We need a quadcopter with a stabilised zoom camera for people who inspect power lines, watch forest edges and patrol large sites. They fly one long sortie after another from a flat landing pad, change the battery and go again, so that change must need no tools. We'd build about 200 a year and sell through dealers. The dealers also do the repairs, so they must be able to replace a cracked arm or a damaged propeller with hand tools.

It has to lift 2.5 kg of customer equipment, and without that load it should loiter for 0.9 h. Ready to fly but unladen, keep it under 5.5 kg. Not counting blades and aerials, it must fit a case bay 600 x 600 mm and 250 mm high. In a hover the camera has to look straight down and 20 degrees above level, and sweep 140 degrees to each side. Looking ahead, it must keep the picture level in a 40 degree bank. It uses the 10x zoom block we already buy: 43 x 28 x 27 mm plus a short lens barrel, two M2 threads, 105 g, 3 W. Payload kits bolt on with M3 screws at 10 mm pitch, and aerials go on SMA sockets. It works outdoors from -20 to +45 C, drizzle included, and a 3 g landing with full payload mustn't break it.

We have the usual small-maker shop: lathes, mills, sheet cutting and folding, welding, plastic and resin printers and an electronics bench. Outside firms do moulding, casting, forging, extrusion, tube, circuit boards and coatings.

## Design

## What the loads come to

At the limits the machine takes off at 5.5 + 2.5 = 8.0 kg, or 78.5 N, so each rotor carries 19.6 N in a hover. A 3 g landing puts 8.0 x 9.81 x 3 / 4 = 59 N on each leg if all four share it.

Loitering for 0.9 h sets the rotor size, the case sets the span, and the case height decides where the camera goes.

## Rotor size against the case

| Choice | Alternative | At the brief's limits | Result |
|---|---|---|---|
| Four 15 inch propellers, 480 mm apart | 12 inch | ideal hover power rises from 375 to 469 W | loses flying time |
| | 18 inch, same 100 mm tip gap | span 622 mm | misses the case |
| Fixed arms | folding arms | fixed ones already fit, at 545 mm | a hinge adds a joint at the highest moment |
| Camera at the nose | camera under the battery | the 126 mm tall gimbal raises the machine to about 330 mm | misses the case |
| Milled box body | two plates on spacers | lighter, but needs a separate rain cover | loses |

The 375 W is for 5.5 kg: 13.5 N per rotor x 6.95 m/s of induced flow x 4. At the expected 4.9 kg it is 316 W. Taking 55% from battery to air, that hover draws about 575 W. With some 15 W more for the electronics, a 432 Wh pack lasts about 0.7 h; loitering forward needs less power.

## Thrust and current

With a thrust coefficient of 0.105, a 0.38 m propeller at 7,500 rpm gives 0.105 x 1.225 x 125² x 0.38⁴ = 42 N, and 38 N in air at 45 C. Four give 152 N against 78.5 N.

The three blades are hinged, so a blade that strikes something can swing, and each is small enough for a simple mould. The M3 pivot bolt clamps a 6.3 mm steel bush, not the plastic. A wave spring, compressed 0.5 mm at 40 N/mm, sets the friction with 20 N.

Full throttle takes 4 x 42 = 168 A. The pack can give 180 A, but its connector is rated at 90 A, so the flight controller must fold back to 90 A after 3 s. The connector's maker must confirm 168 A for that time, or the cap comes sooner. A hover at 8 kg needs about 1,200 W / 21.6 V = 56 A.

## Arms that a dealer can change

Each arm is a 25 x 23 mm carbon tube. From motor axis to socket mouth is 248 mm, so the landing moment is 59 x 0.248 = 14.6 N m, or 34 MPa on a section modulus of 435 mm³. Aluminium tubes of this size would add about 0.11 kg in all.

The tube slides into a 25.05 mm bore in the body, stops on a dowel and is held by a clamp without glue. The three phase wires run inside. Their connector lies under the motor and must travel 59 mm to leave the arm's end, so the controller's leads lie in waves to give that length.

## One box for electronics, one cage for the pack

The body is 188 x 110 x 61 mm without its arm sockets, milled from solid. A 2 mm deck divides it: flight controller and radio above, power board and speed controllers below, between two side vents. The controllers bear on the deck through thermal pads.

Two rails under the body carry the cage and the payload. Each has 13 M3 holes at 10 mm pitch; the cage uses four, so nine stay free. Pack and payload at 3 g pull 4.28 x 9.81 x 3 = 126 N, or 32 N at each of four M3 rail screws. The rail's web hangs 9 mm outside them and its flange ends 5 mm inside, so each screw can see 32 x 14 / 5 = 90 N. The pack slides out rearward through a door with a sprung latch, drawn by a ribbon.

## Holding the camera still

The gimbal hangs from two nose brackets on four silicone dampers. Pillars pass through the upper damper plate with 1.5 mm of play and catch it if a damper tears. All three axes use the same direct-drive unit, with hollow spindles for the leads.

| Axis | Needs | Motor gives, rated |
|---|---|---|
| Rotor, hover at 8 kg | 19.6 / 42 x 1.0 = 0.47 N m | 0.55 N m, 1.0 peak |
| Yaw, 90 deg/s in 0.1 s | about 6 N mm | 25 N mm |
| Roll, same | about 3 N mm | 25 N mm |
| Pitch, same | 0.4 x 0.20 kg x 0.038² x 15.7 = 1.8 N mm | 25 N mm |

In a 40 degree bank the yaw motor also holds any mass that lies fore or aft of its axis. With 0.33 kg an estimated 3 mm off, that adds 0.33 x 9.81 x sin 40 x 3 = 6 N mm.

In a landing the roll bearings work hardest. Ball and yoke, an estimated 0.25 kg taken at the ball's centre, hang 49 mm ahead of the front bearing, and the two bearings stand 8.9 mm apart. At 3 g the front one takes about 48 N, against a static rating that I take as 90 N.

The ball's skin is nylon except for the window and one side cover. That cover is aluminium, draws heat from the camera and balances the pitch motor opposite.

## Materials and processes at 200 a year

| Pieces | Material | Process and what it asks |
|---|---|---|
| Body, rails, brackets, tube clamps, latch block | 6061 | milled, all but the latch block anodised; rounded inner corners |
| Lid, floor, corner patches, cage plates and door, mount, damper and hub plates | 6061 sheet | laser-cut; flat pieces joined by tabs and screws |
| Propeller hub | 7075 | milled |
| Leg sockets, pillars, gimbal carriers and collars | 6061 | turned |
| Gimbal spindles, idler pin | 7075 | turned |
| Pivot bushes | stainless 303 | turned |
| Blades, 1,200 of each hand | PA6-GF30 | injection moulded; edges 0.8 mm thick |
| Yaw arm, idler side cover | A356 | investment cast; seats and threads cut after |
| Ball shell, motor side cover, yoke, yaw housing, roll cover, caps, control box, grilles | PA12 | powder printed; no draft or tooling |
| Feet, end plugs | EPDM | pressed in moulds |
| Door hinge | 6061 bar | sawn and drilled |
| Boards | FR4 | etched, reflowed, varnished |
| Pads | foam | laser-cut |

Carbon sheet would be lighter than aluminium for the flat pieces. The mass limit has room, and aluminium takes countersinks and threads readily.

Motors, speed controllers, flight controller, radio, satellite receiver, pack, bearings, dampers and connectors are bought.

## Building and repairing it

1. Fit sockets, grilles and arms to the body, then controllers, power board, radio and flight controller.
2. Thread the phase wires; clamp on motors and legs; push in the end plugs.
3. Hang the gimbal and lay in its leads before closing its covers.
4. Close floor and lid; add rails, cage and aerials.
5. Fit balanced propellers, then the pack.

A propeller comes off with two screws. An arm takes longer: the root clamp's nuts lie under the deck, so the cage and floor come off as well as the lid.

## Check against the brief

| Target | Verdict |
|---|---|
| Case 600 x 600 x 250 mm | met: 545 x 545 x 220 mm |
| Under 5.5 kg unladen | 4.9 kg estimated; to be weighed |
| 2.5 kg payload | by calculation at 45 C, thrust is 1.9 times weight for 3 s and about 1.3 times once the current is folded back; to be tested |
| 0.9 h loitering | not shown: it allows 480 W, and a hover falls short at 590 W. Work out the power at loitering speed, then test; above 480 W the pack must grow |
| Camera down 90, up 20 | met in a level hover: 90 and 25 degrees; can fall short in wind |
| Sweep 140 each way | met: 160 |
| Level in a 40 degree bank | met looking ahead: 45 |
| 10x zoom block | fits, 0.7 mm clear of the ball's screw posts; its heat is open |
| 3 g landing | to be tested, clamps and bonded legs above all; first work out both with two legs taking 118 N each |
| -20 to +45 C, drizzle | to be tested, once vents and camera heat are settled and the pack's capacity at -20 C is known |
| Battery without tools, arm and propeller with hand tools | met: latch and plugs by hand, the rest with keys and a spanner |
| M3 at 10 mm, SMA | met: nine free holes a rail, four sockets; the cage lies behind the rails, so payload screws may enter 4 mm at most |

These weak spots stay open:

- The ball clears the ground by 10.5 mm, which suits a pad but not rough ground. Only 27 mm is free under the cage, so tall payloads must hang beside it, balanced left and right. The buyer must say how tall the kits are.
- The front legs cross the picture about 68 degrees to each side, and the cage enters it at the end of the sweep; ask the buyer whether that will do.
- With the nose up, the camera can't quite look straight down; more than 5 degrees nose down, it loses the 20 above level. The pitch stop's groove must be lengthened at both ends.
- The side vents are open. The floor drains and varnished boards tolerate some water, but the body isn't sealed. The vents need rain hoods, which aren't in the model yet.
- On the ground, with no airflow, the camera may settle some 30 K above the air. That estimate needs a test at 45 C. It means 75 C inside, so get the camera's limit first; if that is lower, the aluminium cover needs fins.

design.py (build123d, millimetres) builds the pieces and their assembly, and ends with product, the parts list, where each made piece names the folder of its shop programs. Its other words: bodies: what moves as one, the first standing still; joins: how the copies of a body hold; joints: a tree, each at 0 in the pose drawn; after: joints that move first; holds_by: the pair that keeps a setting, or hand, or load; lifted: off the floor for this move; cables: drawn only; order: each copy with the way it comes from, and how far; show: about six seconds of the product at work; carries: the load of its use; yearly: how many are made in a year; spec: the ratings, loads, sizes and flows of such a product; drives: what moves each axis; tools: tool points with their payload; balances: it walks, flies, swims or balances. Part 1 of 3:

FILE: design.py
import math
from functools import cache

from build123d import *


# Avrora 1MT quadcopter. The nose points to -x.

# ---------------------------------------------------------------- arms and legs
MOTOR_PITCH = 480
REACH = MOTOR_PITCH / math.sqrt(2)
ARM_Z = 148.5
ARM_ANGLES = (225, 315, 45, 135)  # front left, rear left, rear right, front right
ARM_D, ARM_BORE = 25, 23
ARM_START = 45  # inner end, from the centre
ARM_OVER = 28  # beyond the motor's axis
SHEET, COVER_T = 2, 1.5
DOWEL_D, DOWEL_L, DOWEL_SEAT, DOWEL_HOLE, ROOT_DOWEL = 2, 5, 1.99, 2.05, 48  # ISO 2338; they stop and clock each tube and its motor
CLAMP_W, CLAMP_H, CLAMP_T, CLAMP_GAP = 38, 16.5, 6, 0.5
CLAMP_AT, CLAMP_BOLT = 23, 15.5
MOUNT_L, MOUNT_W, MOUNT_R = 54, 40, 3
MOTOR_PCD = 25
LEG_D, LEG_BORE = 18, 16
LEG_FLANGE_D, LEG_FLANGE_T, LEG_PCD = 24, 4.5, 19.4
LEG_SPIGOT, LEG_SOCKET_BORE = 22, 12
LEG_TOP = ARM_Z - CLAMP_H - SHEET - LEG_FLANGE_T
FOOT_D, FOOT_H, FOOT_SOLE = 21, 6, 2
PLUG_D, PLUG_T, PLUG_SPIGOT, PLUG_HOLE, PLUG_WEB = 28, 4.5, 10, 10, 1.5
PHASE_D, PHASE_PITCH, PHASE_PLUG_AT, PHASE_PLUG_L = 2.8, 3, -15, 32  # the connector lies in the arm, under the motor
SLACK_START, SLACK_STEP, SLACK_RISE, SLACK_BENDS = 60, 20, 13.5, 12  # the controller's leads lie in waves, so that the connector draws out of the arm's end
M2_CLEAR, M25_CLEAR, M3_CLEAR, M3_CLOSE = 2.4, 2.9, 3.4, 3.2
M2_SINK, M3_SINK = 4.48, 6.72  # ISO 10642 heads

# ---------------------------------------------------------------- motors and propellers
MOTOR_Z = ARM_Z + CLAMP_H + SHEET
MOTOR_D, MOTOR_H = 43, 36
CAN_Z, CAN_H = 9, 17
STATOR_D, STATOR_Z, STATOR_H = 35, 10, 15
MOTOR_BEARINGS = (3, 23)
MOTOR_LEAD_Z = 3.6
HUB_D, HUB_H, HUB_PILOT, HUB_SCREW = 19, 4.8, 4, 6
SPOKE_W, SPOKE_Z, SPOKE_T, HUB_EYE_D = 6, 1.5, 2.5, 10
PIVOT_R, PIVOT_D = 26, 6
WASHER_D, WASHER_T = 12, 0.5
WAVE_D, WAVE_BORE, WAVE_FREE, WAVE_GAP = 11.5, 6.4, 0.8, 0.3  # a light wave spring, about 20 N as fitted
DOME_D, DOME_T = 9, 1
ROOT_D, ROOT_H = 14, 5  # eye and neck are sized for glass-filled nylon
BUSH_BORE, BUSH_H = 3.1, ROOT_H + 2 * WASHER_T + WAVE_GAP  # the bolt clamps the bush, and the wave spring sets the friction
STAR_T = 1.5
BLADE_Z = MOTOR_H + HUB_H + WASHER_T
STAR_Z = MOTOR_H + HUB_H + BUSH_H
BLADE_EDGE = 0.8  # blunt enough to fill in the mould
BLADE_STEPS = 22
BLADE_CONE, CONE_START = 2, 10  # the blade rises outward, so that its own pull bends it against the thrust
# 15 x 7 inch. From the pivot; leading and trailing edge across; their heights; the back's and the face's bulge
BLADE_ROWS = [(2, 5.5, -5.5, 2.5, 2.5, 1.9, 1.7), (10, 7.5, -9, 2.8, 1.6, 2, 1.7), (18, 8.5, -14, 3.6, -2.8, 2.4, 1.2),
              (27, 9, -18.5, 4, -7.1, 2.4, 0.7), (45, 9, -20.5, 4, -7, 2.1, 0.2), (87, 8, -19, 3.2, -4, 1.5, 0.1),
              (130, 5.5, -13, 2.8, -0.8, 0.9, 0.1), (155, 3, -9, 2.6, 0.6, 0.5, 0.1), (164, 0, -7, 2.2, 1.2, 0.3, 0.1)]
AEROFOIL = [(0, 0), (0.05, 0.5), (0.16, 0.86), (0.35, 1), (0.6, 0.78), (0.8, 0.44), (1, 0)]
ROTOR_ANGLES = (21, 84, 47, 104)
ROTOR_HANDS = (-1, 1, -1, 1)  # 1 turns anticlockwise, seen from above
BLADE_FOLD = (-122, 126)

# ---------------------------------------------------------------- body; heights from the arms' axis
BODY_L, BODY_W, BODY_R = 188, 110, 6
BODY_TOP, BODY_BOTTOM = 21.5, -39.5
SIDE_WALL, UPPER_WALL, END_WALL, LID_RIM, BAY_R = 2.5, 4, 4, 1, 4.5
GROOVE_W, GROOVE_DEPTH, GASKET_W, GASKET_T = 2, 1, 1.8, 1.5  # the lid's gasket
DECK_TOP, DECK_BOTTOM = -13, -15
SOCKET_D, SOCKET_BORE, SOCKET_MOUTH, SOCKET_BLEND, SOCKET_LEAD = 27, 25.05, 91, 3, 0.4
RIB_T, RIB_START, RIB_ROUND, RIB_RUN_OUT = 4, 21, 1.5, 4.5
CRADLE_START, BOSS_START, BOSS_HALF = 46, 66, 14.5
ROOT_CLAMP = CRADLE_START + CLAMP_T / 2
LID_POST, MIDDLE_POST, FLOOR_POST = (84, 45), (3, 46), (81.5, 38)
LID_SCREWS = [(i * 88.5, j * 49.5) for i in (-1, 0, 1) for j in (-1, 1)]
DRAIN, DRAIN_D = (82, 25), 3
RAIL_SCREW, RAIL_THREAD, LID_THREAD, PATCH_THREAD = (87.5, 42), 9.5, 6.5, 6
WIRE_WINDOW, LEAD_WINDOW, END_WINDOW = 39, 36, 42
SMA_X, SMA_Z, SMA_HOLE, SMA_FLAT, SMA_LOCK, SMA_NUT, SMA_INSIDE = 34, 14.5, 6.5, 2.75, 0.5, 1.8, 10.5
SMA_SEAT = SMA_LOCK + SMA_NUT
SIDE_HOLES = [(i * 12.5, z) for i in (-1, 1) for z in (13.5, -18)]
VENT_L, VENT_H, VENT_Z, PORT_R = 45, 10, -30.5, 3.5
SEAM_Z, SEAM_START, SEAM_END, SEAM_W, SEAM_DEPTH = -36, 25.5, 65, 1, 0.3
PATCH_X, PATCH_Z, PATCH_W, PATCH_H, PATCH_T, PATCH_PITCH = 77, -28, 21, 22, 1.5, 13.5
XT_Z, XT_W, XT_H, XT_SCREW, XT_PINS, XT_MOUTH = -30.5, 22, 11, 16, 5.5, (18.6, 8.2)
GROMMET_Z, GROMMET_HOLE = -31.5, 9
ESC_X, ESC_Y, ESC_SIZE, ESC_H, ESC_PAD, ESC_SCREW = 65, 33, 30, 10, 0.5, 9
RADIO_X, RADIO_L, RADIO_W, RADIO_H, RADIO_SCREW = -74.5, 30, 54, 20, 10
PILOT_SIZE, PILOT_H, PILOT_PAD = 44, 16, 3
PUCK_X, PUCK_D, PUCK_H, PUCK_SCREW = 4, 68, 15, 20
SEAL_D, SEAL_CORD, SEAL_GROOVE = 50, 1.5, (2.1, 1.15)  # an O-ring round the puck's lead and screws
WHIP_D, WHIP_Y, WHIP_H = 12, 15, 124
POWER_L, POWER_W, POWER_T, POWER_DROP = 80, 80, 2.4, 6  # it hangs from the deck with its parts and terminals facing down
POWER_HOLES = [(i * 16, j * 36) for i in (-1, 1) for j in (-1, 1)]
POWER_TAPS = (31, 23, 33.5)  # the speed controllers' screw terminals: x, y of plus (M4), y of minus (M3)
POWER_INLET = (33, 7.5)  # the pack's screw terminals (M5)
TERMINAL_H = 6
INLET_PADS = [(POWER_INLET[0], j * POWER_INLET[1]) for j in (-1, 1)]
TAP_PADS = [(i * POWER_TAPS[0], j * y) for i in (-1, 1) for j in (-1, 1) for y in POWER_TAPS[1:]]
POWER_PLUGS = {"pilot": (-36.5, -11.4), "radio": (-36.5, 0), "gimbal": (-36, 11.4)}
FLOOR_Z = ARM_Z + BODY_BOTTOM
POWER_Z = ARM_Z + DECK_BOTTOM - POWER_DROP

# ---------------------------------------------------------------- rails and battery cage
RAIL_Z = 101.5  # the row of holes
RAIL_Y, RAIL_T, RAIL_FLANGE_Y, RAIL_FLANGE_T = 49, 4, 37, 4
RAIL_TOP = FLOOR_Z - RAIL_Z
RAIL_PITCH, RAIL_HOLES, RAIL_SINK, RAIL_PIN_HOLES, RAIL_PIN_D = 10, 13, 4.2, (-82, -68, 68, 81), 2.5
RAIL_SLOTS, RAIL_SLOT_Z, RAIL_SLOT_H = ((-72, -33), (-18, 18), (33, 72)), -9, 6
CAGE_SCREWS = (-60, -20, 20, 60)
CAGE_FRONT, CAGE_REAR, CAGE_BOTTOM, CAGE_TOP = -71, 85.5, 27, 104.8
CAGE_HALF = RAIL_Y - SHEET
CAGE_FLOOR_Z, CAGE_WALL_X = 29.5, -68.5
CROSS_X, CROSS_Z, CROSS_SLOPE, CROSS_BAR = 7.5, 68, 0.5, 9
WINDOW_L, WINDOW_BOTTOM, WINDOW_TOP = 125, 38, 93.5
TAB_W, TAB_SLOT = 3, 2.2
FLOOR_TABS = [-58 + 25.5 * k for k in range(6)]
WALL_TABS = (42, 67, 92)
HINGE_X, HINGE_Z, HINGE_R, HINGE_PIN, HINGE_PIN_L = 82.5, 30, 3, 3, 12
HINGE_HALF, HINGE_SEAT, HINGE_DEPTH = CAGE_HALF - 0.25, HINGE_PIN - 0.01, 11.5
DOOR_SCREWS, DOOR_SCREW_RISE, DOOR_TOP, DOOR_SWING = (-26, 0, 26), 0.5, 104, 188
LATCH_X, LATCH_Z, LATCH_LIFT, LATCH_HOLE = 103, 98.5, 3, 3.6
LATCH_Y, LATCH_W, LATCH_H, LATCH_SCREW, LATCH_THREAD = -40.5, 12, 10, 3, 6.5
LATCH_BEVEL, LATCH_FACING = 40, 217  # the pin's bevel meets the tongue as the door shuts
TONGUE_END, TONGUE_H = 119, 12
FLOOR_PAD_Y = 35.5  # near the tabs that carry the battery
BATTERY_L, BATTERY_W, BATTERY_H, BATTERY_R = 146, 93, 66, 6
RIBBON_Y, RIBBON_W, RIBBON_T, RIBBON_GLUED, RIBBON_TAIL = 29, 20, 0.8, 60, 50
BATTERY_X, BATTERY_Z, BATTERY_LEAD_Z = 9.5, CAGE_FLOOR_Z + 2 * SHEET, 80

# ---------------------------------------------------------------- gimbal mount
YAW_X, GIMBAL_Z, BALL_X = -143, 48.5, -153.5
BRACKET_Y, BRACKET_T, BRACKET_FLANGE, BRACKET_FOOT, BRACKET_Z = 26, 6, 7, 6, 129
BRACKET_BEAM, BRACKET_CHORD = 13, 2.5
BRACKET_SCREWS = (119, 131, 160)
BRACKET_SCREW_Y = BRACKET_Y + BRACKET_T + BRACKET_FLANGE / 2
PILLAR_X, PILLAR_Y, PILLAR_D, PILLAR_BORE = 11.5, BRACKET_Y + BRACKET_T / 2, 5.5, 3.2
PLATE_T, LOWER_PLATE_Z, UPPER_PLATE_Z = 2, 106, 117
PILLAR_H = BRACKET_Z - LOWER_PLATE_Z - PLATE_T
DAMPER_X, DAMPER_Y, DAMPER_D, DAMPER_NECK = 27.5, 18, 14, 6.5
BOX_L, BOX_W, BOX_H, BOX_WALL, BOX_EAR, BOX_EAR_T = 43, 48, 17.5, 1.5, 25, 3
CONTROL_L, CONTROL_W, BOARD_T, CONTROL_Z = 39, 44, 1.6, 11.4
CONTROL_HOLES = [(i * 16.5, j * 19) for i in (-1, 1) for j in (-1, 1)]
CONTROL_PLUGS = {"roll": (0, 18.3), "pitch": (0, -18.3), "yaw": (-15.8, 0), "camera": (12.5, 12)}

# ---------------------------------------------------------------- gimbal axis unit; heights from its output face
SPINDLE_D, SPINDLE_BORE, SPINDLE_MOUTH, SPINDLE_L, SPINDLE_FLANGE_T, SPINDLE_PCD = 5, 3.4, 5, 18.8, 2.5, 20
JOURNAL_D, SPINDLE_PITCH, SPINDLE_THREAD, TIP_MOUTH = SPINDLE_D - 0.01, 0.5, 4.9, 3.9  # g6, so that the inner rings slide; M5 x 0.5
RING_D, RING_BORE = 27, 25
COIL_D, COIL_Z, COIL_H = 22, 3.9, 5
SEAT_D, BEARING_W, BEARING_LIP = 8, 2.5, 0.6  # MF85 flanged bearing, 5 x 8 x 2.5
BEARING_SEAT = SEAT_D + 0.03  # room for retaining compound
CARRIER_D, CARRIER_TUBE, CARRIER_PILOT = 28, 10, 12
CARRIER_START, CARRIER_FLANGE_Z, WEB_Z, CARRIER_END = 3.6, 10.3, 12.8, 13.8
PRELOAD_D, PRELOAD_FREE = 6.4, 0.7  # a wave washer between the spindle's flange and the front inner ring, about 3 N
COLLAR_Z, COLLAR_D, COLLAR_LIP = CARRIER_END + BEARING_LIP, 9, 0.9
COLLAR_NOSE_D, COLLAR_NOSE, COLLAR_MOUTH = 6.2, 0.5, 5.4  # the nose bears on the rear inner ring and carries what hangs on the spindle
COLLAR_T = SPINDLE_L - COLLAR_Z
MAGNET_D, MAGNET_BORE = 12, 7  # 46 mT at the least where the sensor lies
WEB_T, UNIT_ROOM, ENCODER_ROOM = 2, 29, 27
ENCODER_Z, ENCODER_D, ENCODER_BORE, ENCODER_T = WEB_Z + WEB_T, 26, MAGNET_D + 1, 1
UNIT_WIRE, UNIT_WIRE_D, ENCODER_PADS = (6.5, -6.5), 2.5, (-1.5, -11.2)

# ---------------------------------------------------------------- gimbal links
YAW_D, YAW_FACE_Z, YAW_HUB, YAW_SCREW_PCD = 37, 98.5, 4.5, 32
DEEP_SINK = M2_SINK + 2  # the heads lie 1 below the face
ROLL_D, ROLL_BACK, ROLL_FACE, ROLL_SPLIT, ROLL_GAP, ROLL_FRONT = 36, -86.5, -109, -101.5, 0.8, -113.5
ROLL_COVER_T, ROLL_POCKET, ROLL_SCREW_R, COVER_THREAD = 2.9, 1.8, 15.75, 6
CRANK_W, CRANK_R, CRANK_BLEND, CRANK_TOP = 16, 5, 1, 50.8
CRANK_SEAT = ROLL_BACK - ROLL_COVER_T - YAW_X
CRANK_FRONT = [(15, 45.5), (23, 45.5, CRANK_R), (43, 30.5, CRANK_R), (43, 15)]
CRANK_BACK = [(CRANK_SEAT, 19), (51.3, 35.2, CRANK_R - 1.2), (26.7, 49.6, CRANK_R - 1.2)]  # the seam with the cover
CRANK_SKIN = [(52.4, 36, CRANK_R), (27, CRANK_TOP, CRANK_R)]
WAY_W, WAY_FLOOR = 5.2, [(UNIT_ROOM / 2 - 0.5, 47.6), (26.2, 47.6), (49.4, 34), (49.4, 12)]  # the leads' groove under the cover
CRANK_WAY = [(0, 48.6), (26.4, 48.6), (50.3, 34.6), (52.6, 18)]
BAND_H, YOKE_HALF, YOKE_KNEE, YOKE_COVER_T = 13, 37.5, 22.5, 1.5
PITCH_FACE, IDLER_FACE = 35, 33
MOTOR_CAP_D, MOTOR_CAP_STEP, IDLER_CAP_D, IDLER_CAP_T, CAP_WALL = 32, 27.5, 24, 2.8, 1
CAP_SCREWS = [(18.5, -3.5), (18.5, 3.5)]
IDLER_D, IDLER_T, IDLER_L, IDLER_MOUTH, IDLER_SCREWS, LEAD_SLOT = 17, 1.2, 8, 5.8, [(0, -6.3), (0, 6.3)], 3
HOOK_W, HOOK_T, HOOK_AT, HOOK_L, HOOK_CATCH, HOOK_BARB = 4, 0.9, 10.8, 4.3, 3.2, 0.5
YOKE_WAY, TUNNEL_W, TUNNEL_H = [(43.1, 0), (43.1, -19.2), (17.3, -38.5), (0, -38.5)], 2.2, 3.6
BALL_R, BALL_WALL, BALL_SEAM, BALL_RING = 38, 1.8, 18.5, 24
CROSS_SEAM, CROSS_SEAM_W, CROSS_SEAM_DEPTH = 39, 0.9, 0.5
BALL_FLATS, BALL_SCREW, BALL_SCREW_SEAT = (-32.5, 33.5), 17.5, 20.5
BEZEL_D, BEZEL_X, GLASS_D, GLASS_T = 35, -36.5, 28, 1
CAMERA_HALF, CAMERA_H, CAMERA_SCREW, BULKHEAD_T = 13.5, 28, 16, 3
HEAT_D, HEAT_BORE, HEAT_GAP, HEAT_PAD = 24, 9, 0.8, 1  # the boss that draws off the camera's heat and balances the pitch motor
YAW_RANGE, ROLL_RANGE, PITCH_RANGE, OVERRUN = (-160, 160), (-45, 45), (-90, 25), 2
LUG_R, LUG_T, LUG_HALF_ANGLE = 15.3, 1.4, 10  # the stops

UP = (Align.CENTER, Align.CENTER, Align.MIN)
DOWN = (Align.CENTER, Align.CENTER, Align.MAX)
CUT = Mode.SUBTRACT
QUARTERS = [(1, 1), (-1, 1), (-1, -1), (1, -1)]


def polar(r, angle):
    return r * math.cos(math.radians(angle)), r * math.sin(math.radians(angle))


def diagonal(along, across=0):
    """A point of the body's plan, along and across the rear right arm."""
    return (along - across) / math.sqrt(2), (along + across) / math.sqrt(2)


def rounded(corners):
    """An outline through (x, y) or (x, y, radius)."""
    with BuildSketch(mode=Mode.PRIVATE) as outline:
        with BuildLine():
            Polyline([c[:2] for c in corners], close=True)
        make_face()
        for x, y, radius in (c for c in corners if len(c) == 3):
            fillet(outline.vertices().sort_by_distance((x, y, 0))[0], radius)
    face = outline.sketch.face()
    return face if face.normal_at().Z > 0 else -face


def all_round(quarter):
    """The corners of an outline that is symmetric both ways, from those of its first quarter."""
    return [(i * c[0], j * c[1], *c[2:]) for i, j in QUARTERS for c in quarter[::i * j]]


def half_section(corners):
    """A face to revolve about z, through (radius, z)."""
    return Plane.XZ * rounded(corners)


def channel(way, width):
    """A strip with round ends along a row of points."""
    with BuildSketch(mode=Mode.PRIVATE) as strip:
        for (x0, y0), (x1, y1) in zip(way, way[1:]):
            with Locations(((x0 + x1) / 2, (y0 + y1) / 2)):
                SlotCenterToCenter(math.dist((x0, y0), (x1, y1)), width, rotation=math.degrees(math.atan2(y1 - y0, x1 - x0)))
    return strip.sketch


def sector(inner, outer, start, end):
    """A piece of a ring between two angles."""
    arcs = [Edge.make_three_point_arc(*(polar(r, a) for a in (start, (start + end) / 2, end))) for r in (inner, outer)]
    face = Face(Wire([*arcs, *(Edge.make_line(polar(inner, a), polar(outer, a)) for a in (start, end))]))
    return face if face.normal_at().Z > 0 else -face


def stop_groove(middle, turn):
    """The arc in which a stop lug runs; the lug meets its ends just past the range."""
    spare = OVERRUN + LUG_HALF_ANGLE
    return sector(UNIT_ROOM / 2 - 1, UNIT_ROOM / 2 + 2, middle + turn[0] - spare, middle + turn[1] + spare)


def stop_lug(middle, play=0):
    half = LUG_HALF_ANGLE + math.degrees(play / LUG_R)
    return sector(LUG_R - LUG_T / 2 - play, LUG_R + LUG_T / 2 + play, middle - half, middle + half)


# ================================================================ body
def bay(post, wall):
    """The first quarter of a bay's outline, with a screw post in its corner."""
    x, y = BODY_L / 2 - END_WALL, BODY_W / 2 - wall
    return [(x, post[1], BAY_R), (*post, 1), (post[0], y, BAY_R)]


def lower_bay():
    return rounded(all_round(bay(FLOOR_POST, SIDE_WALL)))


def inset(by):
    """The body's plan, so far inside its walls."""
    return rounded(all_round([(BODY_L / 2 - by, BODY_W / 2 - by, BODY_R - by)]))


def upper_bay(level):
    """The upper bay: 0 at the deck between the arms' cradles, 1 between the sockets' bosses, 2 above them."""
    wall = BODY_W / 2 - UPPER_WALL
    boss_end = (wall + BOSS_HALF * math.sqrt(2), wall, BAY_R)
    start = (CRADLE_START, BOSS_START, 0)[level]
    cradle = [(*diagonal(BOSS_START - 4, -BOSS_HALF), BAY_R), (*diagonal(CRADLE_START + CLAMP_T + 1, -CLAMP_W / 2), 2), (*diagonal(CRADLE_START, -CLAMP_W / 2), 2)]
    between = (cradle, [(*diagonal(BOSS_START, -BOSS_HALF), 2)], [])[level]
    post = [(MIDDLE_POST[0] + wall - MIDDLE_POST[1], wall, BAY_R), (*MIDDLE_POST, 2)]
    return rounded(all_round(bay(LID_POST, UPPER_WALL) + ([boss_end, *between, (start * math.sqrt(2) - wall, wall, BAY_R)] if between else []) + post))


def socket_plan():
    """The first quarter of the body's plan at the arms' axis, with its socket mouth and rib."""
    side = BODY_W / 2
    return [(BODY_L / 2, side, BODY_R), (SOCKET_MOUTH * math.sqrt(2) - side, side, BAY_R), (*diagonal(SOCKET_MOUTH, SOCKET_D / 2 + 0.7), 0.8), (RIB_START, side, BAY_R)]


def rib_rounding():
    """The ends of the line beside the rear right rib along which its edges are rounded."""
    start, end = (Vector(corner[:2]) for corner in socket_plan()[:1:-1])
    along = (end - start).normalized()
    out = Vector(-along.Y, along.X) * (RIB_ROUND + 0.02)
    return [(point.X, point.Y) for point in (start + along * RIB_RUN_OUT + out, end - along * RIB_RUN_OUT + out)]


def deck_windows():
    with BuildSketch(mode=Mode.PRIVATE) as windows:
        with PolarLocations(WIRE_WINDOW, 4, 45):
            RectangleRounded(12, 16, BAY_R)
        with PolarLocations(LEAD_WINDOW, 2, 90):
            RectangleRounded(14, 20, BAY_R)
        with PolarLocations(END_WINDOW, 2):
            RectangleRounded(26, 28, BAY_R)
    return windows.sketch


def keyed_hole():
    """The D hole of an SMA bulkhead jack."""
    with BuildSketch(mode=Mode.PRIVATE) as hole:
        Circle(SMA_HOLE / 2)
        split(bisect_by=Plane.XZ.offset(-SMA_FLAT))
        fillet(hole.vertices().group_by(Axis.Y)[-1], 1.1)
    return hole.sketch


ROOT_BOLTS = [Rot(0, 0, a) * Pos(ROOT_CLAMP, j * CLAMP_BOLT) for a in ARM_ANGLES for j in (-1, 1)]
ROOT_DOWELS = [polar(ROOT_DOWEL, a) for a in ARM_ANGLES]
RAIL_SCREWS = [(i * RAIL_SCREW[0], j * RAIL_SCREW[1]) for i, j in QUARTERS]
ESC_SCREWS = [(i * (ESC_X + k * ESC_SCREW), j * (ESC_Y + k * ESC_SCREW)) for i, j in QUARTERS for k in (-1, 1)]
RADIO_SCREWS = [(RADIO_X, j * RADIO_SCREW) for j in (-1, 1)]


@cache
def make_body():
    side = BODY_W / 2
    with BuildPart() as body:
        with BuildSketch(Plane.XY.offset(BODY_BOTTOM)):
            RectangleRounded(BODY_L, BODY_W, BODY_R)
        extrude(amount=BODY_TOP - BODY_BOTTOM)
        # arm sockets, blended into the side walls and cut square at their mouths
        for angle in ARM_ANGLES:
            with BuildSketch(Plane((0, 0, 0), z_dir=(*polar(1, angle), 0)).offset(CRADLE_START)):
                Circle(SOCKET_D / 2)
            extrude(amount=SOCKET_MOUTH - CRADLE_START + 15)
        fillet(body.edges().filter_by(GeomType.ELLIPSE), SOCKET_BLEND)
        with BuildSketch(Plane.XY.offset(BODY_BOTTOM)):
            for i, j in QUARTERS:
                corners = [(BODY_L / 2, side), socket_plan()[1], diagonal(SOCKET_MOUTH, 25), (BODY_L / 2 + 5, BODY_L / 2 + 5)]
                add(rounded([(i * c[0], j * c[1], *c[2:]) for c in corners]))
        extrude(amount=BODY_TOP - BODY_BOTTOM, mode=CUT)
        with BuildSketch():
            add(rounded(all_round(socket_plan())))
        extrude(amount=RIB_T / 2, both=True)
        with BuildPart(mode=Mode.PRIVATE) as rounding:
            extrude(Pos(0, 0, RIB_T / 2 - RIB_ROUND) * channel(rib_rounding(), 2 * RIB_ROUND), amount=RIB_ROUND + 0.02)
            extrude(Pos(0, 0, RIB_T / 2 + 0.02) * channel(rib_rounding(), 4 * RIB_ROUND + 0.1), amount=1)
            fillet(rounding.faces().filter_by(Plane.XY).sort_by(Axis.Z)[1].inner_wires()[0].edges(), RIB_ROUND)
            for plane in (Plane.XY, Plane.YZ, Plane.XZ):
                mirror(about=plane)
        add(rounding.part, mode=CUT)
        # bays above and below the deck, and the rebates for lid and floor
        for level, z in enumerate((DECK_TOP, -CLAMP_GAP / 2, BOSS_HALF)):
            extrude(Pos(0, 0, z) * upper_bay(level), amount=BODY_TOP - z, mode=CUT)
        extrude(Pos(0, 0, BODY_BOTTOM) * lower_bay(), amount=DECK_BOTTOM - BODY_BOTTOM, mode=CUT)
        with BuildSketch(Plane.XY.offset(BODY_BOTTOM), Plane.XY.offset(BODY_TOP - COVER_T)):
            add(inset(LID_RIM))
        extrude(amount=COVER_T, mode=CUT)
        with BuildSketch(Plane.XY.offset(BODY_TOP - COVER_T)):
            add(inset(LID_RIM))
            add(inset(LID_RIM + GROOVE_W), mode=CUT)
        extrude(amount=-GROOVE_DEPTH, mode=CUT)
        for angle in ARM_ANGLES:
            with BuildSketch(Plane((0, 0, 0), z_dir=(*polar(1, angle), 0)).offset(CRADLE_START - 1)):
                Circle(SOCKET_BORE / 2)
            extrude(amount=SOCKET_MOUTH - CRADLE_START + 4, mode=CUT)
            with Locations(Plane((0, 0, 0), z_dir=(*polar(1, angle), 0)).offset(SOCKET_MOUTH + SOCKET_LEAD)):
                Cone(SOCKET_BORE / 2 - 0.1, SOCKET_BORE / 2 + 2 * SOCKET_LEAD, 2 * SOCKET_LEAD + 0.1, align=DOWN, mode=CUT)
                Cylinder(SOCKET_BORE / 2 + 2 * SOCKET_LEAD, 1, align=UP, mode=CUT)
        # ways for the leads through the deck, and its screw holes
        with BuildSketch(Plane.XY.offset(DECK_BOTTOM)):
            add(deck_windows())
            with Locations(ESC_SCREWS + RADIO_SCREWS):
                Circle(M25_CLEAR / 2)
            with Locations(POWER_HOLES):
                Circle(M3_CLEAR / 2)
        extrude(amount=DECK_TOP - DECK_BOTTOM, mode=CUT)
        with Locations(ROOT_BOLTS):
            Cylinder(M3_CLEAR / 2, -DECK_BOTTOM, align=DOWN, mode=CUT)
        with Locations(ROOT_DOWELS):
            Cylinder(DOWEL_SEAT / 2, -DECK_BOTTOM, align=DOWN, mode=CUT)
        with Locations([(x, y, BODY_TOP - COVER_T) for x, y in LID_SCREWS]):
            Cylinder(1, LID_THREAD, align=DOWN, mode=CUT)
        with Locations([(x, y, BODY_BOTTOM + COVER_T) for x, y in RAIL_SCREWS]):
            Cylinder(1.5, RAIL_THREAD, align=UP, mode=CUT)
        # side walls: vent, coaxial sockets, accessory threads, patch threads and the seam line
        for wall in (Plane.XZ.offset(side), Plane((0, side, 0), (-1, 0, 0), (0, 1, 0))):
            with BuildSketch(wall):
                with Locations((0, VENT_Z)):
                    RectangleRounded(VENT_L, VENT_H, PORT_R)
                with Locations((-SMA_X, SMA_Z), (SMA_X, SMA_Z)):
                    add(keyed_hole())
                with Locations(SIDE_HOLES):
                    Circle(1.5)
            extrude(amount=-UPPER_WALL, mode=CUT)
            with BuildSketch(wall):
                with Locations((-PATCH_X, PATCH_Z), (PATCH_X, PATCH_Z)), GridLocations(PATCH_PITCH, PATCH_PITCH, 2, 2):
                    Circle(1)
            extrude(amount=-PATCH_THREAD, mode=CUT)
            with BuildSketch(wall):
                with Locations([(i * (SEAM_START + SEAM_END) / 2, SEAM_Z) for i in (-1, 1)]):
                    SlotCenterToCenter(SEAM_END - SEAM_START, SEAM_W)
            extrude(amount=-SEAM_DEPTH, mode=CUT)
        # tail wall: XT90E panel socket
        with BuildSketch(Plane.YZ.offset(BODY_L / 2)):
            with Locations((0, XT_Z)):
                RectangleRounded(XT_W, XT_H, PORT_R)
                with GridLocations(2 * XT_SCREW, 0, 2, 1):
                    Circle(1.5)
        extrude(amount=-END_WALL, mode=CUT)
        # nose wall: the gimbal's lead and the brackets' threads
        with BuildSketch(Plane.YZ.offset(-BODY_L / 2)):
            with Locations((0, GROMMET_Z)):
                Circle(GROMMET_HOLE / 2)
            with Locations([(j * BRACKET_SCREW_Y, z - ARM_Z) for j in (-1, 1) for z in BRACKET_SCREWS]):
                Circle(1.5)
        extrude(amount=END_WALL + BAY_R, mode=CUT)
    return body.part


def cover_outline():
    return inset(LID_RIM + 0.2)


def make_lid():
    with BuildPart() as lid:
        with BuildSketch():
            add(cover_outline())
            with Locations((PUCK_X, 0)):  # the puck's lead and screws
                Circle(6, mode=CUT)
                with GridLocations(2 * PUCK_SCREW, 0, 2, 1):
                    Circle(M25_CLEAR / 2, mode=CUT)
        extrude(amount=COVER_T)
        with Locations([(x, y, COVER_T) for x, y in LID_SCREWS]):
            CounterSinkHole(M2_CLEAR / 2, M2_SINK / 2, counter_sink_angle=90)
    return lid.part


def make_lid_gasket():  # at its free height
    middle = LID_RIM + GROOVE_W / 2
    with BuildPart() as gasket:
        with BuildSketch():
            add(inset(middle - GASKET_W / 2))
            add(inset(middle + GASKET_W / 2), mode=CUT)
        extrude(amount=GASKET_T)
    return gasket.part


def make_floor():
    with BuildPart() as floor:
        with BuildSketch():
            add(cover_outline())
            with Locations(RAIL_SCREWS):
                Circle(M3_CLEAR / 2, mode=CUT)
            with GridLocations(2 * DRAIN[0], 2 * DRAIN[1], 2, 2):
                Circle(DRAIN_D / 2, mode=CUT)
        extrude(amount=COVER_T)
    return floor.part


def make_corner_patch():
    with BuildPart() as patch:
        with BuildSketch():
            RectangleRounded(PATCH_W, PATCH_H, 2)
            with GridLocations(PATCH_PITCH, PATCH_PITCH, 2, 2):
                Circle(M2_CLEAR / 2, mode=CUT)
        extrude(amount=PATCH_T)
    return patch.part


def make_vent_grille():
    with BuildPart() as grille:
        with BuildSketch():
            RectangleRounded(VENT_L + 4, VENT_H + 3.5, 4)
        extrude(amount=1.5)
        chamfer(grille.edges().group_by(Axis.Z)[-1], 0.4)
        with BuildSketch():
            RectangleRounded(VENT_L - 0.4, VENT_H - 0.4, 3.3)
            RectangleRounded(VENT_L - 2.5, VENT_H - 2.5, 2.25, mode=CUT)
        extrude(amount=-SIDE_WALL)
        with BuildSketch():
            with GridLocations(2.2, 4.2, 18, 2):
                Rectangle(1.2, 3.2)
        extrude(amount=1.5, mode=CUT)
    return grille.part


# ================================================================ arms and legs
def tube(d, bore, length):
    with BuildPart() as piece:
        with BuildSketch():
            Circle(d / 2)
            Circle(bore / 2, mode=CUT)
        extrude(amount=length)
    return piece.part


def turned(corners):
    with BuildPart() as piece:
        revolve(half_section(corners), Axis.Z)
    return piece.part


def make_arm():
    """z runs outward from the inner end, and y is up."""
    length = REACH + ARM_OVER - ARM_START
    with BuildPart() as arm:
        add(tube(ARM_D, ARM_BORE, length))
        with BuildSketch(Plane.XZ):  # the notch for the body's dowel
            SlotCenterToCenter(2 * (ROOT_DOWEL - ARM_START), DOWEL_HOLE, rotation=90)
        extrude(amount=ARM_D, mode=CUT)
        with BuildSketch(Plane.XZ):  # the hole for the motor mount's dowel
            with Locations((0, length - ARM_OVER + CLAMP_AT)):
                Circle(DOWEL_HOLE / 2)
        extrude(amount=-ARM_D, mode=CUT)
    return arm.part


def make_leg():
    return tube(LEG_D, LEG_BORE, LEG_TOP - FOOT_SOLE)


def make_tube_clamp():
    """Half a clamp; the tube's axis is z."""
    with BuildPart() as clamp:
        with BuildSketch(Plane.XY.offset(-CLAMP_T / 2)):
            add(rounded([(-CLAMP_W / 2, CLAMP_GAP / 2), (CLAMP_W / 2, CLAMP_GAP / 2), (CLAMP_W / 2, CLAMP_H, 0.5), (-CLAMP_W / 2, CLAMP_H, 0.5)]))
            Circle(ARM_D / 2, mode=CUT)
        extrude(amount=CLAMP_T)
        with BuildSketch(Plane.XZ):
            with GridLocations(2 * CLAMP_BOLT, 0, 2, 1):
                Circle(M3_CLEAR / 2)
            Circle(DOWEL_SEAT / 2)
        extrude(amount=-CLAMP_H, mode=CUT)
    return clamp.part


def mount_plate(pcd, screw_hole, centre_hole):
    with BuildPart() as plate:
        with BuildSketch():
            RectangleRounded(MOUNT_L, MOUNT_W, MOUNT_R)
            with GridLocations(2 * CLAMP_AT, 2 * CLAMP_BOLT, 2, 2):
                Circle(M3_CLEAR / 2, mode=CUT)
            with PolarLocations(pcd / 2, 4, 45):
                Circle(screw_hole / 2, mode=CUT)
            Circle(centre_hole / 2, mode=CUT)
        extrude(amount=SHEET)
    return plate.part


def make_motor_plate():
    return mount_plate(MOTOR_PCD, M3_CLEAR, 10)


def make_leg_plate():
    return mount_plate(LEG_PCD, M25_CLEAR, 8)


LEG_SOCKET_PROFILE = [(LEG_BORE / 2 - 0.6, -LEG_SPIGOT), (LEG_BORE / 2 - 0.1, -LEG_SPIGOT + 0.5), (LEG_BORE / 2 - 0.1, 0), (LEG_FLANGE_D / 2 - 0.3, 0), (LEG_FLANGE_D / 2, 0.3), (LEG_FLANGE_D / 2, LEG_FLANGE_T)]


def make_leg_socket():
    with BuildPart() as socket:
        revolve(half_section([(LEG_SOCKET_BORE / 2, -LEG_SPIGOT), *LEG_SOCKET_PROFILE, (LEG_SOCKET_BORE / 2, LEG_FLANGE_T)]), Axis.Z)
        with PolarLocations(LEG_PCD / 2, 4, 45):
            Cylinder(1.25, LEG_FLANGE_T, align=UP, mode=CUT)
    return socket.part


def make_foot():
    with BuildPart() as foot:
        with BuildSketch(Plane.XZ):
            add(rounded([(0, 0), (FOOT_D / 2 - 0.1, 0, 0.8), (FOOT_D / 2, FOOT_H), (LEG_D / 2 + 0.05, FOOT_H), (LEG_D / 2, FOOT_SOLE), (0, FOOT_SOLE)]))
        revolve(axis=Axis.Z)
    return foot.part


def make_end_plug():
    """A push-in rubber plug whose web closes round the motor's three leads."""
    spigot = ARM_BORE / 2 + 0.2
    with BuildPart() as plug:
        with BuildSketch(Plane.XZ):
            add(rounded([(spigot - 2, -PLUG_SPIGOT), (spigot - 0.8, -PLUG_SPIGOT), (spigot - 0.1, -PLUG_SPIGOT + 1.2), (spigot, 0), (PLUG_D / 2, 0), (PLUG_D / 2, PLUG_T, 1.5),
                         (PLUG_HOLE / 2, PLUG_T, 1.5), (PLUG_HOLE / 2, PLUG_WEB), (0, PLUG_WEB), (0, 0), (spigot - 2.2, 0, 1)]))
        revolve(axis=Axis.Z)
        with BuildSketch():
            SlotCenterToCenter(2 * PHASE_PITCH, PHASE_D + 0.1)
        extrude(amount=PLUG_WEB, mode=CUT)
    return plug.part


def make_phase_connector():  # MT60 plug and socket, mated; z along the arm
    with BuildPart() as pair:
        with BuildSketch():
            add(rounded([(*polar(11.5, a), 3.5) for a in (90, 210, 330)]))
        extrude(amount=PHASE_PLUG_L / 2, both=True)
    return pair.part


# ================================================================ motor, bought: 3515 outrunner, 12 slots and 14 poles
def make_motor_base():
    r = MOTOR_D / 2
    with BuildPart() as base:
        revolve(half_section([(6.5, 0), (16, 0), (17, 1.5), (r, 5.6), (r, 6.6), (r - 0.5, 6.6), (r - 0.5, 7.3), (r, 7.3), (r, CAN_Z - 0.7), (r - 1.5, CAN_Z - 0.7), (r - 1.5, 6), (7.5, 6), (7.5, 27), (6.5, 27),
                              (6.5, MOTOR_BEARINGS[1]), (5.5, MOTOR_BEARINGS[1]), (5.5, MOTOR_BEARINGS[0] + 4), (6.5, MOTOR_BEARINGS[0] + 4)]), Axis.Z)
        with PolarLocations(MOTOR_PCD / 2, 4, 45):
            Cylinder(1.5, 5.5, align=UP, mode=CUT)
        with PolarLocations(19, 4):  # cooling and lead openings
            Box(12, 10, 11, mode=CUT)
    return base.part


def wound_stator(d, bore, height, overhang):
    """Twelve teeth, each with its coil."""
    shoe, yoke = d * 0.035, bore / 2 + d * 0.05
    coil = d / 2 - shoe - yoke - d * 0.02
    with BuildPart() as stator:
        with BuildSketch():
            Circle(yoke)
            with PolarLocations(d / 4, 12):
                Rectangle(d / 2 - shoe, d * 0.07)
            for k in range(12):
                add(sector(d / 2 - shoe, d / 2, 30 * k - 12, 30 * k + 12))
            Circle(bore / 2, mode=CUT)
        extrude(amount=height)
        for k in range(12):
            with BuildSketch(Plane((0, 0, height / 2), x_dir=(*polar(1, 30 * k + 90), 0), z_dir=(*polar(1, 30 * k), 0)).offset(yoke + d * 0.01)):
                SlotOverall(height + 2 * overhang, yoke * 0.5, rotation=90)
            extrude(amount=coil)
    return stator.part


def magnet_can(d, bore, height, gap_d, magnet_z, magnet_h):
    """A steel ring with fourteen magnets."""
    with BuildPart() as can:
        add(tube(d, bore, height))
        with BuildSketch(Plane.XY.offset(magnet_z)):
            for k in range(14):
                add(sector(gap_d / 2, bore / 2 + 0.1, 360 / 14 * k - 10, 360 / 14 * k + 10))
        extrude(amount=magnet_h)
    return can.part


def make_motor_stator():
    return wound_stator(STATOR_D, 15, STATOR_H, 2.2)


def make_motor_can():
    return magnet_can(MOTOR_D, 40, CAN_H, STATOR_D + 0.7, STATOR_Z - CAN_Z, STATOR_H)


def make_motor_bell():
    r, rim = MOTOR_D / 2, CAN_Z + CAN_H
    with BuildPart() as bell:
        revolve(half_section([(0, 1), (3.5, 1), (3.5, MOTOR_BEARINGS[0]), (2.5, MOTOR_BEARINGS[0]), (2.5, 27), (3.5, 27), (3.5, 30), (9, 30), (10, 32), (r - 2, rim + 0.5), (r - 2, rim), (r, rim), (r, rim + 1.3),
                              (HUB_D / 2 + 1, MOTOR_H - 1), (HUB_D / 2, MOTOR_H), (HUB_PILOT / 2 - 0.02, MOTOR_H), (HUB_PILOT / 2 - 0.02, MOTOR_H + 3.5), (1.5, MOTOR_H + 4), (0, MOTOR_H + 4)]), Axis.Z)
        with BuildSketch(Plane.XY.offset(rim)):
            with PolarLocations(0, 6, 30):
                add(rounded([(11, -3.6, 1.2), (18.5, -7, 1.5), (18.5, 7, 1.5), (11, 3.6, 1.2)]))
        extrude(amount=MOTOR_H - rim, mode=CUT)
        with Locations([(0, j * HUB_SCREW, MOTOR_H) for j in (-1, 1)]):
            Cylinder(1.5, 6, align=DOWN, mode=CUT)
    return bell.part


def make_motor_bearing_inner():  # 695, 5 x 13 x 4
    return tube(7.6, 5, 4)


def make_motor_bearing_outer():
    return tube(13, 7.7, 4)


# ================================================================ propeller
def star(middle_d, eye_d, width):
    with BuildSketch(mode=Mode.PRIVATE) as outline:
        Circle(middle_d / 2)
        with PolarLocations(PIVOT_R / 2, 3):
            Rectangle(PIVOT_R, width)
        with PolarLocations(PIVOT_R, 3):
            Circle(eye_d / 2)
        fillet([v for v in outline.vertices() if abs(Vector(v).length - middle_d / 2) < 0.01 or Vector(v).length < PIVOT_R], 2.5)
        with PolarLocations(PIVOT_R, 3):
            Circle(M3_CLOSE / 2, mode=CUT)
    return outline.sketch


def make_propeller_hub():
    with BuildPart() as hub:
        with BuildSketch(Plane.XY.offset(SPOKE_Z)):
            add(star(HUB_D, HUB_EYE_D, SPOKE_W))
        extrude(amount=SPOKE_T)
        Cylinder(HUB_D / 2, HUB_H, align=UP)
        with BuildSketch(Plane.XY.offset(SPOKE_Z)):
            with PolarLocations(PIVOT_R, 3):
                Circle(HUB_EYE_D / 2)
                Circle(M3_CLOSE / 2, mode=CUT)
        extrude(amount=HUB_H - SPOKE_Z)
        with BuildSketch():  # the motor's seat: 4 mm pilot, two M3 at 12 mm
            Circle(HUB_PILOT / 2)
            with GridLocations(0, 2 * HUB_SCREW, 1, 2):
                Circle(M3_CLEAR / 2)
        extrude(amount=HUB_H, mode=CUT)
    return hub.part


def make_hub_plate():
    with BuildPart() as plate:
        with BuildSketch():
            add(star(HUB_D + 8, WASHER_D, SPOKE_W))
            Circle(HUB_D / 2 - 0.5, mode=CUT)  # the key reaches the hub's screws
        extrude(amount=STAR_T)
    return plate.part


BUSH_PROFILE = [(PIVOT_D / 2 - 0.32, BUSH_H), (PIVOT_D / 2 - 0.02, BUSH_H - 0.3), (PIVOT_D / 2 - 0.02, 0)]


def make_pivot_bush():
    return turned([(BUSH_BORE / 2, BUSH_H), *BUSH_PROFILE, (BUSH_BORE / 2, 0)])


def make_pivot_spring():  # at its free height
    return tube(WAVE_D, WAVE_BORE, WAVE_FREE)


def make_dome_washer():
    return turned([(M3_CLOSE / 2, 0), (DOME_D / 2, 0), (DOME_D / 2, 0.3), (3, DOME_T), (M3_CLOSE / 2, DOME_T)])


def blade_stations(hand):
    """Even steps along the blade: x, the edges as (y, z), and the bulges."""
    first, last = BLADE_ROWS[0][0], BLADE_ROWS[-1][0]
    for k in range(BLADE_STEPS):
        x = first + (last - first) * k / (BLADE_STEPS - 1)
        a, b = next(pair for pair in zip(BLADE_ROWS, BLADE_ROWS[1:]) if x <= pair[1][0] + 1e-9)
        _, lead, trail, lead_z, trail_z, back, face = (u + (v - u) * (x - a[0]) / (b[0] - a[0]) for u, v in zip(a, b))
        rise = max(x - CONE_START, 0) * math.tan(math.radians(BLADE_CONE))
        yield x, (hand * lead, lead_z + rise), (hand * trail, trail_z + rise), back, face


def blade(hand):
    with BuildPart() as piece:
        for x, lead, trail, back, face in blade_stations(hand):
            skins = [[(lead[0] + s * (trail[0] - lead[0]), lead[1] + s * (trail[1] - lead[1]) + way * (BLADE_EDGE / 2 + bulge * f)) for s, f in AEROFOIL] for way, bulge in ((1, back), (-1, face))]
            with BuildSketch(Plane.YZ.offset(x)):
                with BuildLine():
                    for skin in skins:
                        Spline(skin)
                    for end in (0, -1):
                        Line(skins[0][end], skins[1][end])
                make_face()
        loft()
        Cylinder(ROOT_D / 2, ROOT_H, align=UP)
        Cylinder(PIVOT_D / 2 + 0.1, ROOT_H, align=UP, mode=CUT)
    return piece.part


@cache
def make_anticlockwise_blade():
    return blade(1)


@cache
def make_clockwise_blade():
    with BuildPart() as piece:
        add(mirror(make_anticlockwise_blade(), Plane.XZ, mode=Mode.PRIVATE))
    return piece.part


# ================================================================ rails and battery cage
def rail(side):
    """Drawn lying: x along the aircraft, y up from the row of holes, z inward from the outer face; side 1 is the right one."""
    low, notch = RAIL_SLOT_Z - RAIL_SLOT_H / 2 - 2.5, RAIL_SLOT_Z + RAIL_SLOT_H / 2 + 0.5
    loops = [c for (_, a), (b, _) in zip(RAIL_SLOTS, RAIL_SLOTS[1:]) for c in ((a + 2.5, low, 4), (a + 3.5, notch, 3.2), (b - 3.5, notch, 3.2), (b - 2.5, low, 4))]
    under, width, end = RAIL_TOP - RAIL_FLANGE_T, RAIL_Y + RAIL_T - RAIL_FLANGE_Y, BODY_L / 2 - 2
    outline = [(-end, RAIL_TOP), (-end, under), (-87, under, 2.6), (-87, -2.5, 3), (-75, low, 4), *loops, (74.5, low, 4), (75.5, notch, 3.2), (85, notch, 2), (85, under, 2.6), (end, under), (end, RAIL_TOP)]
    with BuildPart() as piece:
        with BuildSketch():
            add(rounded([(side * c[0], *c[1:]) for c in outline]))
            with Locations([(side * (a + b) / 2, RAIL_SLOT_Z) for a, b in RAIL_SLOTS[::2]]):
                SlotOverall(RAIL_SLOTS[0][1] - RAIL_SLOTS[0][0], RAIL_SLOT_H, mode=CUT)
            with Locations((0, RAIL_SLOT_Z)):
                SlotOverall(RAIL_SLOTS[1][1] - RAIL_SLOTS[1][0], RAIL_SLOT_H, mode=CUT)
            with Locations([(side * x, 0) for x in RAIL_PIN_HOLES]):
                Circle(RAIL_PIN_D / 2, mode=CUT)
        extrude(amount=RAIL_T)
        with Locations((0, under, 0)):
            Box(2 * end, RAIL_FLANGE_T, width, align=(Align.CENTER, Align.MIN, Align.MIN))
        with Locations(-Plane.XY), GridLocations(RAIL_PITCH, 0, RAIL_HOLES, 1):  # M3 for payloads and the cage
            CounterSinkHole(1.5, RAIL_SINK / 2, depth=RAIL_T, counter_sink_angle=90)
        with Locations(Plane.XZ.offset(-under)), Locations([(i * RAIL_SCREW[0], RAIL_Y + RAIL_T - RAIL_SCREW[1]) for i in (-1, 1)]):
            CounterSinkHole(M3_CLEAR / 2, M3_SINK / 2, depth=RAIL_FLANGE_T, counter_sink_angle=90)
    return piece.part


def make_right_rail():
    return rail(1)


def make_left_rail():
    return rail(-1)


def cage_side(tongue):
    """x along the aircraft, y up from the middle of the cross."""
    bottom, top, half = CAGE_BOTTOM - CROSS_Z, CAGE_TOP - CROSS_Z, WINDOW_L / 2
    tip = CROSS_BAR / 2 * math.hypot(1, CROSS_SLOPE)
    rear = [(CAGE_REAR, top, 1)]
    if tongue:
        low, high = (LATCH_Z - CROSS_Z + k * TONGUE_H / 2 for k in (-1, 1))
        rear = [(CAGE_REAR, low, 1.2), (TONGUE_END, low, 5.9), (TONGUE_END, high, 5.9), (CAGE_REAR - 3, high), (CAGE_REAR - 5, top)]
    with BuildPart() as plate:
        with BuildSketch():
            add(rounded([(CAGE_FRONT, top, 1), (CAGE_FRONT, bottom, 2), (CAGE_REAR, bottom, HINGE_R - 0.01), *rear]))
            for way, edge in ((1, WINDOW_TOP - CROSS_Z), (-1, WINDOW_BOTTOM - CROSS_Z)):
                base, rise = (abs(edge) - tip) / CROSS_SLOPE, half * CROSS_SLOPE - tip
                add(rounded([(CROSS_X, way * tip, 2), (CROSS_X - base, edge, 1.5), (CROSS_X + base, edge, 1.5)]), mode=CUT)
                add(rounded([(CROSS_X + way * tip / CROSS_SLOPE, 0, 2), (CROSS_X + way * half, -rise, 2), (CROSS_X + way * half, rise, 2)]), mode=CUT)
            with Locations([(x, CAGE_FLOOR_Z + SHEET / 2 - CROSS_Z) for x in FLOOR_TABS]):
                SlotCenterToCenter(TAB_W, TAB_SLOT, mode=CUT)
            with Locations([(CAGE_WALL_X + SHEET / 2, z - CROSS_Z) for z in WALL_TABS]):
                SlotCenterToCenter(TAB_W, TAB_SLOT, rotation=90, mode=CUT)
            with Locations([(x, RAIL_Z - CROSS_Z) for x in CAGE_SCREWS]):
                Circle(M3_CLEAR / 2, mode=CUT)
            with Locations((HINGE_X, HINGE_Z - CROSS_Z)):
                Circle(HINGE_PIN / 2 + 0.15, mode=CUT)
            if tongue:
                with Locations((LATCH_X, LATCH_Z - CROSS_Z)):
                    Circle(LATCH_HOLE / 2, mode=CUT)
                with Locations((TONGUE_END - TONGUE_H / 2, LATCH_Z - CROSS_Z)):
                    Circle(3.5, mode=CUT)
        extrude(amount=SHEET)
    return plate.part


def make_left_cage_side():
    return cage_side(tongue=True)


def make_right_cage_side():
    return cage_side(tongue=False)

def tabbed_plate(start, end, tabs, windows):
    """A plate between the cage's sides, with tabs that are bonded in their slots."""
    with BuildPart() as plate:
        with BuildSketch():
            with Locations(((start + end) / 2, 0)):
                Rectangle(end - start, 2 * CAGE_HALF)
            with Locations([(x, 0) for x in tabs]):
                Rectangle(TAB_W, 2 * RAIL_Y)
            for x, length in windows:
                with Locations((x, 0)), GridLocations(0, 38, 1, 2):
                    RectangleRounded(length, 22, 6, mode=CUT)
        extrude(amount=SHEET)
    return plate.part


def make_cage_floor():
    return tabbed_plate(CAGE_WALL_X, HINGE_X - 7.5, FLOOR_TABS, [(-30, 52), (38, 52)])


def make_cage_front():  # x is the height
    return tabbed_plate(CAGE_FLOOR_Z + SHEET, CAGE_TOP - 1, WALL_TABS, [(CROSS_Z, 44)])


def make_door():
    """x across the aircraft, y up from the hinge. Its heel passes between the cage's sides, so that it swings right down."""
    heel, shoulder = CAGE_HALF - 0.5, HINGE_R + 1
    top, lead, step = DOOR_TOP - HINGE_Z, BATTERY_LEAD_Z - HINGE_Z - 9, LATCH_Z - TONGUE_H / 2 - 2 - HINGE_Z
    with BuildPart() as door:
        with BuildSketch():
            add(rounded([(-heel, -HINGE_R), (heel, -HINGE_R), (heel, shoulder, 1.1), (RAIL_Y, shoulder), (RAIL_Y, top, 2), (17, top, 2), (17, lead, 5), (-13, lead, 5), (-13, top, 2),
                         (-heel, top), (-heel, step, 1.1), (-RAIL_Y, step), (-RAIL_Y, shoulder), (-heel, shoulder, 1.1)]))
            with Locations([(y, DOOR_SCREW_RISE) for y in DOOR_SCREWS] + [(LATCH_Y + j * LATCH_SCREW, LATCH_Z - HINGE_Z) for j in (-1, 1)]):
                Circle(M2_CLEAR / 2, mode=CUT)
        extrude(amount=SHEET)
    return door.part


def make_door_hinge():  # a square bar with a steel pin in each end; z is its axis
    with BuildPart() as hinge:
        Box(2 * HINGE_R, 2 * HINGE_R, 2 * HINGE_HALF)
        with Locations((0, 0, HINGE_HALF - HINGE_DEPTH / 2), (0, 0, HINGE_DEPTH / 2 - HINGE_HALF)):
            Cylinder(HINGE_SEAT / 2, HINGE_DEPTH, mode=CUT)
        with BuildSketch(Plane.YZ):
            with Locations([(DOOR_SCREW_RISE, y) for y in DOOR_SCREWS]):
                Circle(1)
        extrude(amount=HINGE_R, both=True, mode=CUT)
    return hinge.part


def make_latch_block():
    """z is the plunger's axis."""
    foot = CAGE_REAR + SHEET - LATCH_X
    with BuildPart() as block:
        with BuildSketch(Plane.XY.offset(-LATCH_W / 2)):
            add(rounded([(foot, -LATCH_H / 2), (LATCH_H / 2, -LATCH_H / 2, 4.9), (LATCH_H / 2, LATCH_H / 2, 4.9), (foot, LATCH_H / 2)]))
            Circle(3, mode=CUT)  # M6
        extrude(amount=LATCH_W)
        with BuildSketch(Plane.YZ.offset(foot)):
            with GridLocations(0, 2 * LATCH_SCREW, 1, 2):
                Circle(1)
        extrude(amount=LATCH_THREAD, mode=CUT)
    return block.part


def make_plunger_sleeve():  # z = 0 on the block's face
    with BuildPart() as sleeve:
        with BuildSketch():
            RegularPolygon(4, 6, major_radius=False)
        extrude(amount=4)
        Cylinder(3, LATCH_W - 0.5, align=DOWN)
        Cylinder(1.52, 3 * LATCH_W, mode=CUT)
    return sleeve.part


def make_plunger_pin():
    tip = -LATCH_W - 0.5 - SHEET
    with BuildPart() as pin:
        add(turned([(0, tip), (1.5, tip), (1.5, 4), (3, 4), (3, 7), (4.5, 8), (4.5, 11.5, 1.5), (0, 12)]))
        split(bisect_by=Plane(Rot(0, 0, LATCH_FACING) * Pos(-1.2, 0, tip) * Rot(0, -LATCH_BEVEL, 0)))
    return pin.part


def pad(length, width, thickness):
    with BuildPart() as piece:
        with BuildSketch():
            RectangleRounded(length, width, 3)
        extrude(amount=thickness)
    return piece.part


def make_floor_pad():
    return pad(136, 10, SHEET)


def make_top_pad():
    return pad(120, 20, 10)


def make_end_pad():
    return pad(28, 14, 4)


def make_flight_controller_pad():
    return pad(PILOT_SIZE - 4, PILOT_SIZE - 4, PILOT_PAD)


def make_battery():
    with BuildPart() as battery:
        Box(BATTERY_L, BATTERY_W, BATTERY_H, align=UP)
        fillet(battery.edges(), BATTERY_R)
    return battery.part


def make_pull_ribbon():
    """Glued to the pack's top; its tail hangs behind the door. The origin is the pack's upper rear edge"""
    with BuildPart() as ribbon:
        with BuildSketch(Plane.XZ):
            add(rounded([(-RIBBON_GLUED, 0), (0, 0, BATTERY_R), (0, -RIBBON_TAIL), (RIBBON_T, -RIBBON_TAIL), (RIBBON_T, RIBBON_T, BATTERY_R + RIBBON_T), (-RIBBON_GLUED, RIBBON_T)]))
        extrude(amount=RIBBON_W / 2, both=True)
    return ribbon.part


# ================================================================ gimbal mount
def nose_bracket(side):
    """Drawn lying: x from the nose wall, y up from the beam's underside, z outward; side 1 is the left one."""
    nose, foot, top = YAW_X + BODY_L / 2, -17, ARM_Z + BODY_TOP - 0.5 - BRACKET_Z
    outline = [(0, foot), (0, top), (-2.5, top), (-30, BRACKET_BEAM, 4), (nose - 26, BRACKET_BEAM, 6), (nose - 26, 0, 6), (-12, 0, 3.2), (-12, -12, 3), (-BRACKET_FOOT, foot)]
    with BuildPart() as bracket:
        with BuildSketch():
            add(rounded([(side * c[0], *c[1:]) for c in outline]))
            with Locations([(side * (nose + i * PILLAR_X), BRACKET_BEAM / 2) for i in (-1, 1)]):
                RectangleRounded(17, BRACKET_BEAM - 2 * BRACKET_CHORD, 3, mode=CUT)
            add(rounded([(side * x, y, 3) for x, y in ((-9, 5), (-9, 27), (-29, 5))]), mode=CUT)
        extrude(amount=BRACKET_T)
        with BuildSketch():
            add(rounded([(side * x, y) for x, y in ((0, foot), (0, top), (-2.5, top), (-BRACKET_FOOT, top - 3.5), (-BRACKET_FOOT, foot))]))
        extrude(amount=BRACKET_T + BRACKET_FLANGE)
        with BuildSketch(Plane.YZ):
            with Locations([(z - BRACKET_Z, BRACKET_SCREW_Y - BRACKET_Y) for z in BRACKET_SCREWS]):
                Circle(M3_CLEAR / 2)
        extrude(amount=BRACKET_FOOT + 1, both=True, mode=CUT)
        with BuildSketch(Plane.XZ):
            with Locations([(side * (nose + i * PILLAR_X), BRACKET_T / 2) for i in (-1, 1)]):
                Circle(M3_CLEAR / 2)
        extrude(amount=-5, mode=CUT)
    return bracket.part


def make_left_nose_bracket():
    return nose_bracket(1)


def make_right_nose_bracket():
    return nose_bracket(-1)


PILLAR_PROFILE = [(PILLAR_D / 2 - 0.2, PILLAR_H), (PILLAR_D / 2, PILLAR_H - 0.2), (PILLAR_D / 2, 0)]


def make_pillar():
    return turned([(PILLAR_BORE / 2, PILLAR_H), *PILLAR_PROFILE, (PILLAR_BORE / 2, 0)])


def damper_plate_outline(pillar_hole, centre_hole):
    with BuildSketch(mode=Mode.PRIVATE) as outline:
        add(rounded(all_round([(DAMPER_X + 6.5, DAMPER_Y + 6, 6), (PILLAR_X + 5, PILLAR_Y + 6.5, 5)])))
        with GridLocations(2 * DAMPER_X, 2 * DAMPER_Y, 2, 2):
            Circle(DAMPER_NECK / 2, mode=CUT)
        with GridLocations(2 * PILLAR_X, 2 * PILLAR_Y, 2, 2):
            Circle(pillar_hole / 2, mode=CUT)
        Circle(centre_hole / 2, mode=CUT)
    return outline.sketch


def make_lower_damper_plate():
    with BuildPart() as plate:
        extrude(damper_plate_outline(M3_CLEAR, YAW_D + 4), amount=PLATE_T)
    return plate.part


def make_upper_damper_plate():
    """It floats round the pillars, which catch it if a damper tears."""
    with BuildPart() as plate:
        with BuildSketch():
            add(damper_plate_outline(PILLAR_D + 3, ENCODER_ROOM - 2))
            with PolarLocations(YAW_SCREW_PCD / 2, 4, 45):
                Circle(M2_CLEAR / 2, mode=CUT)
            with GridLocations(2 * BOX_EAR, 0, 2, 1):
                Circle(1, mode=CUT)
        extrude(amount=PLATE_T)
    return plate.part
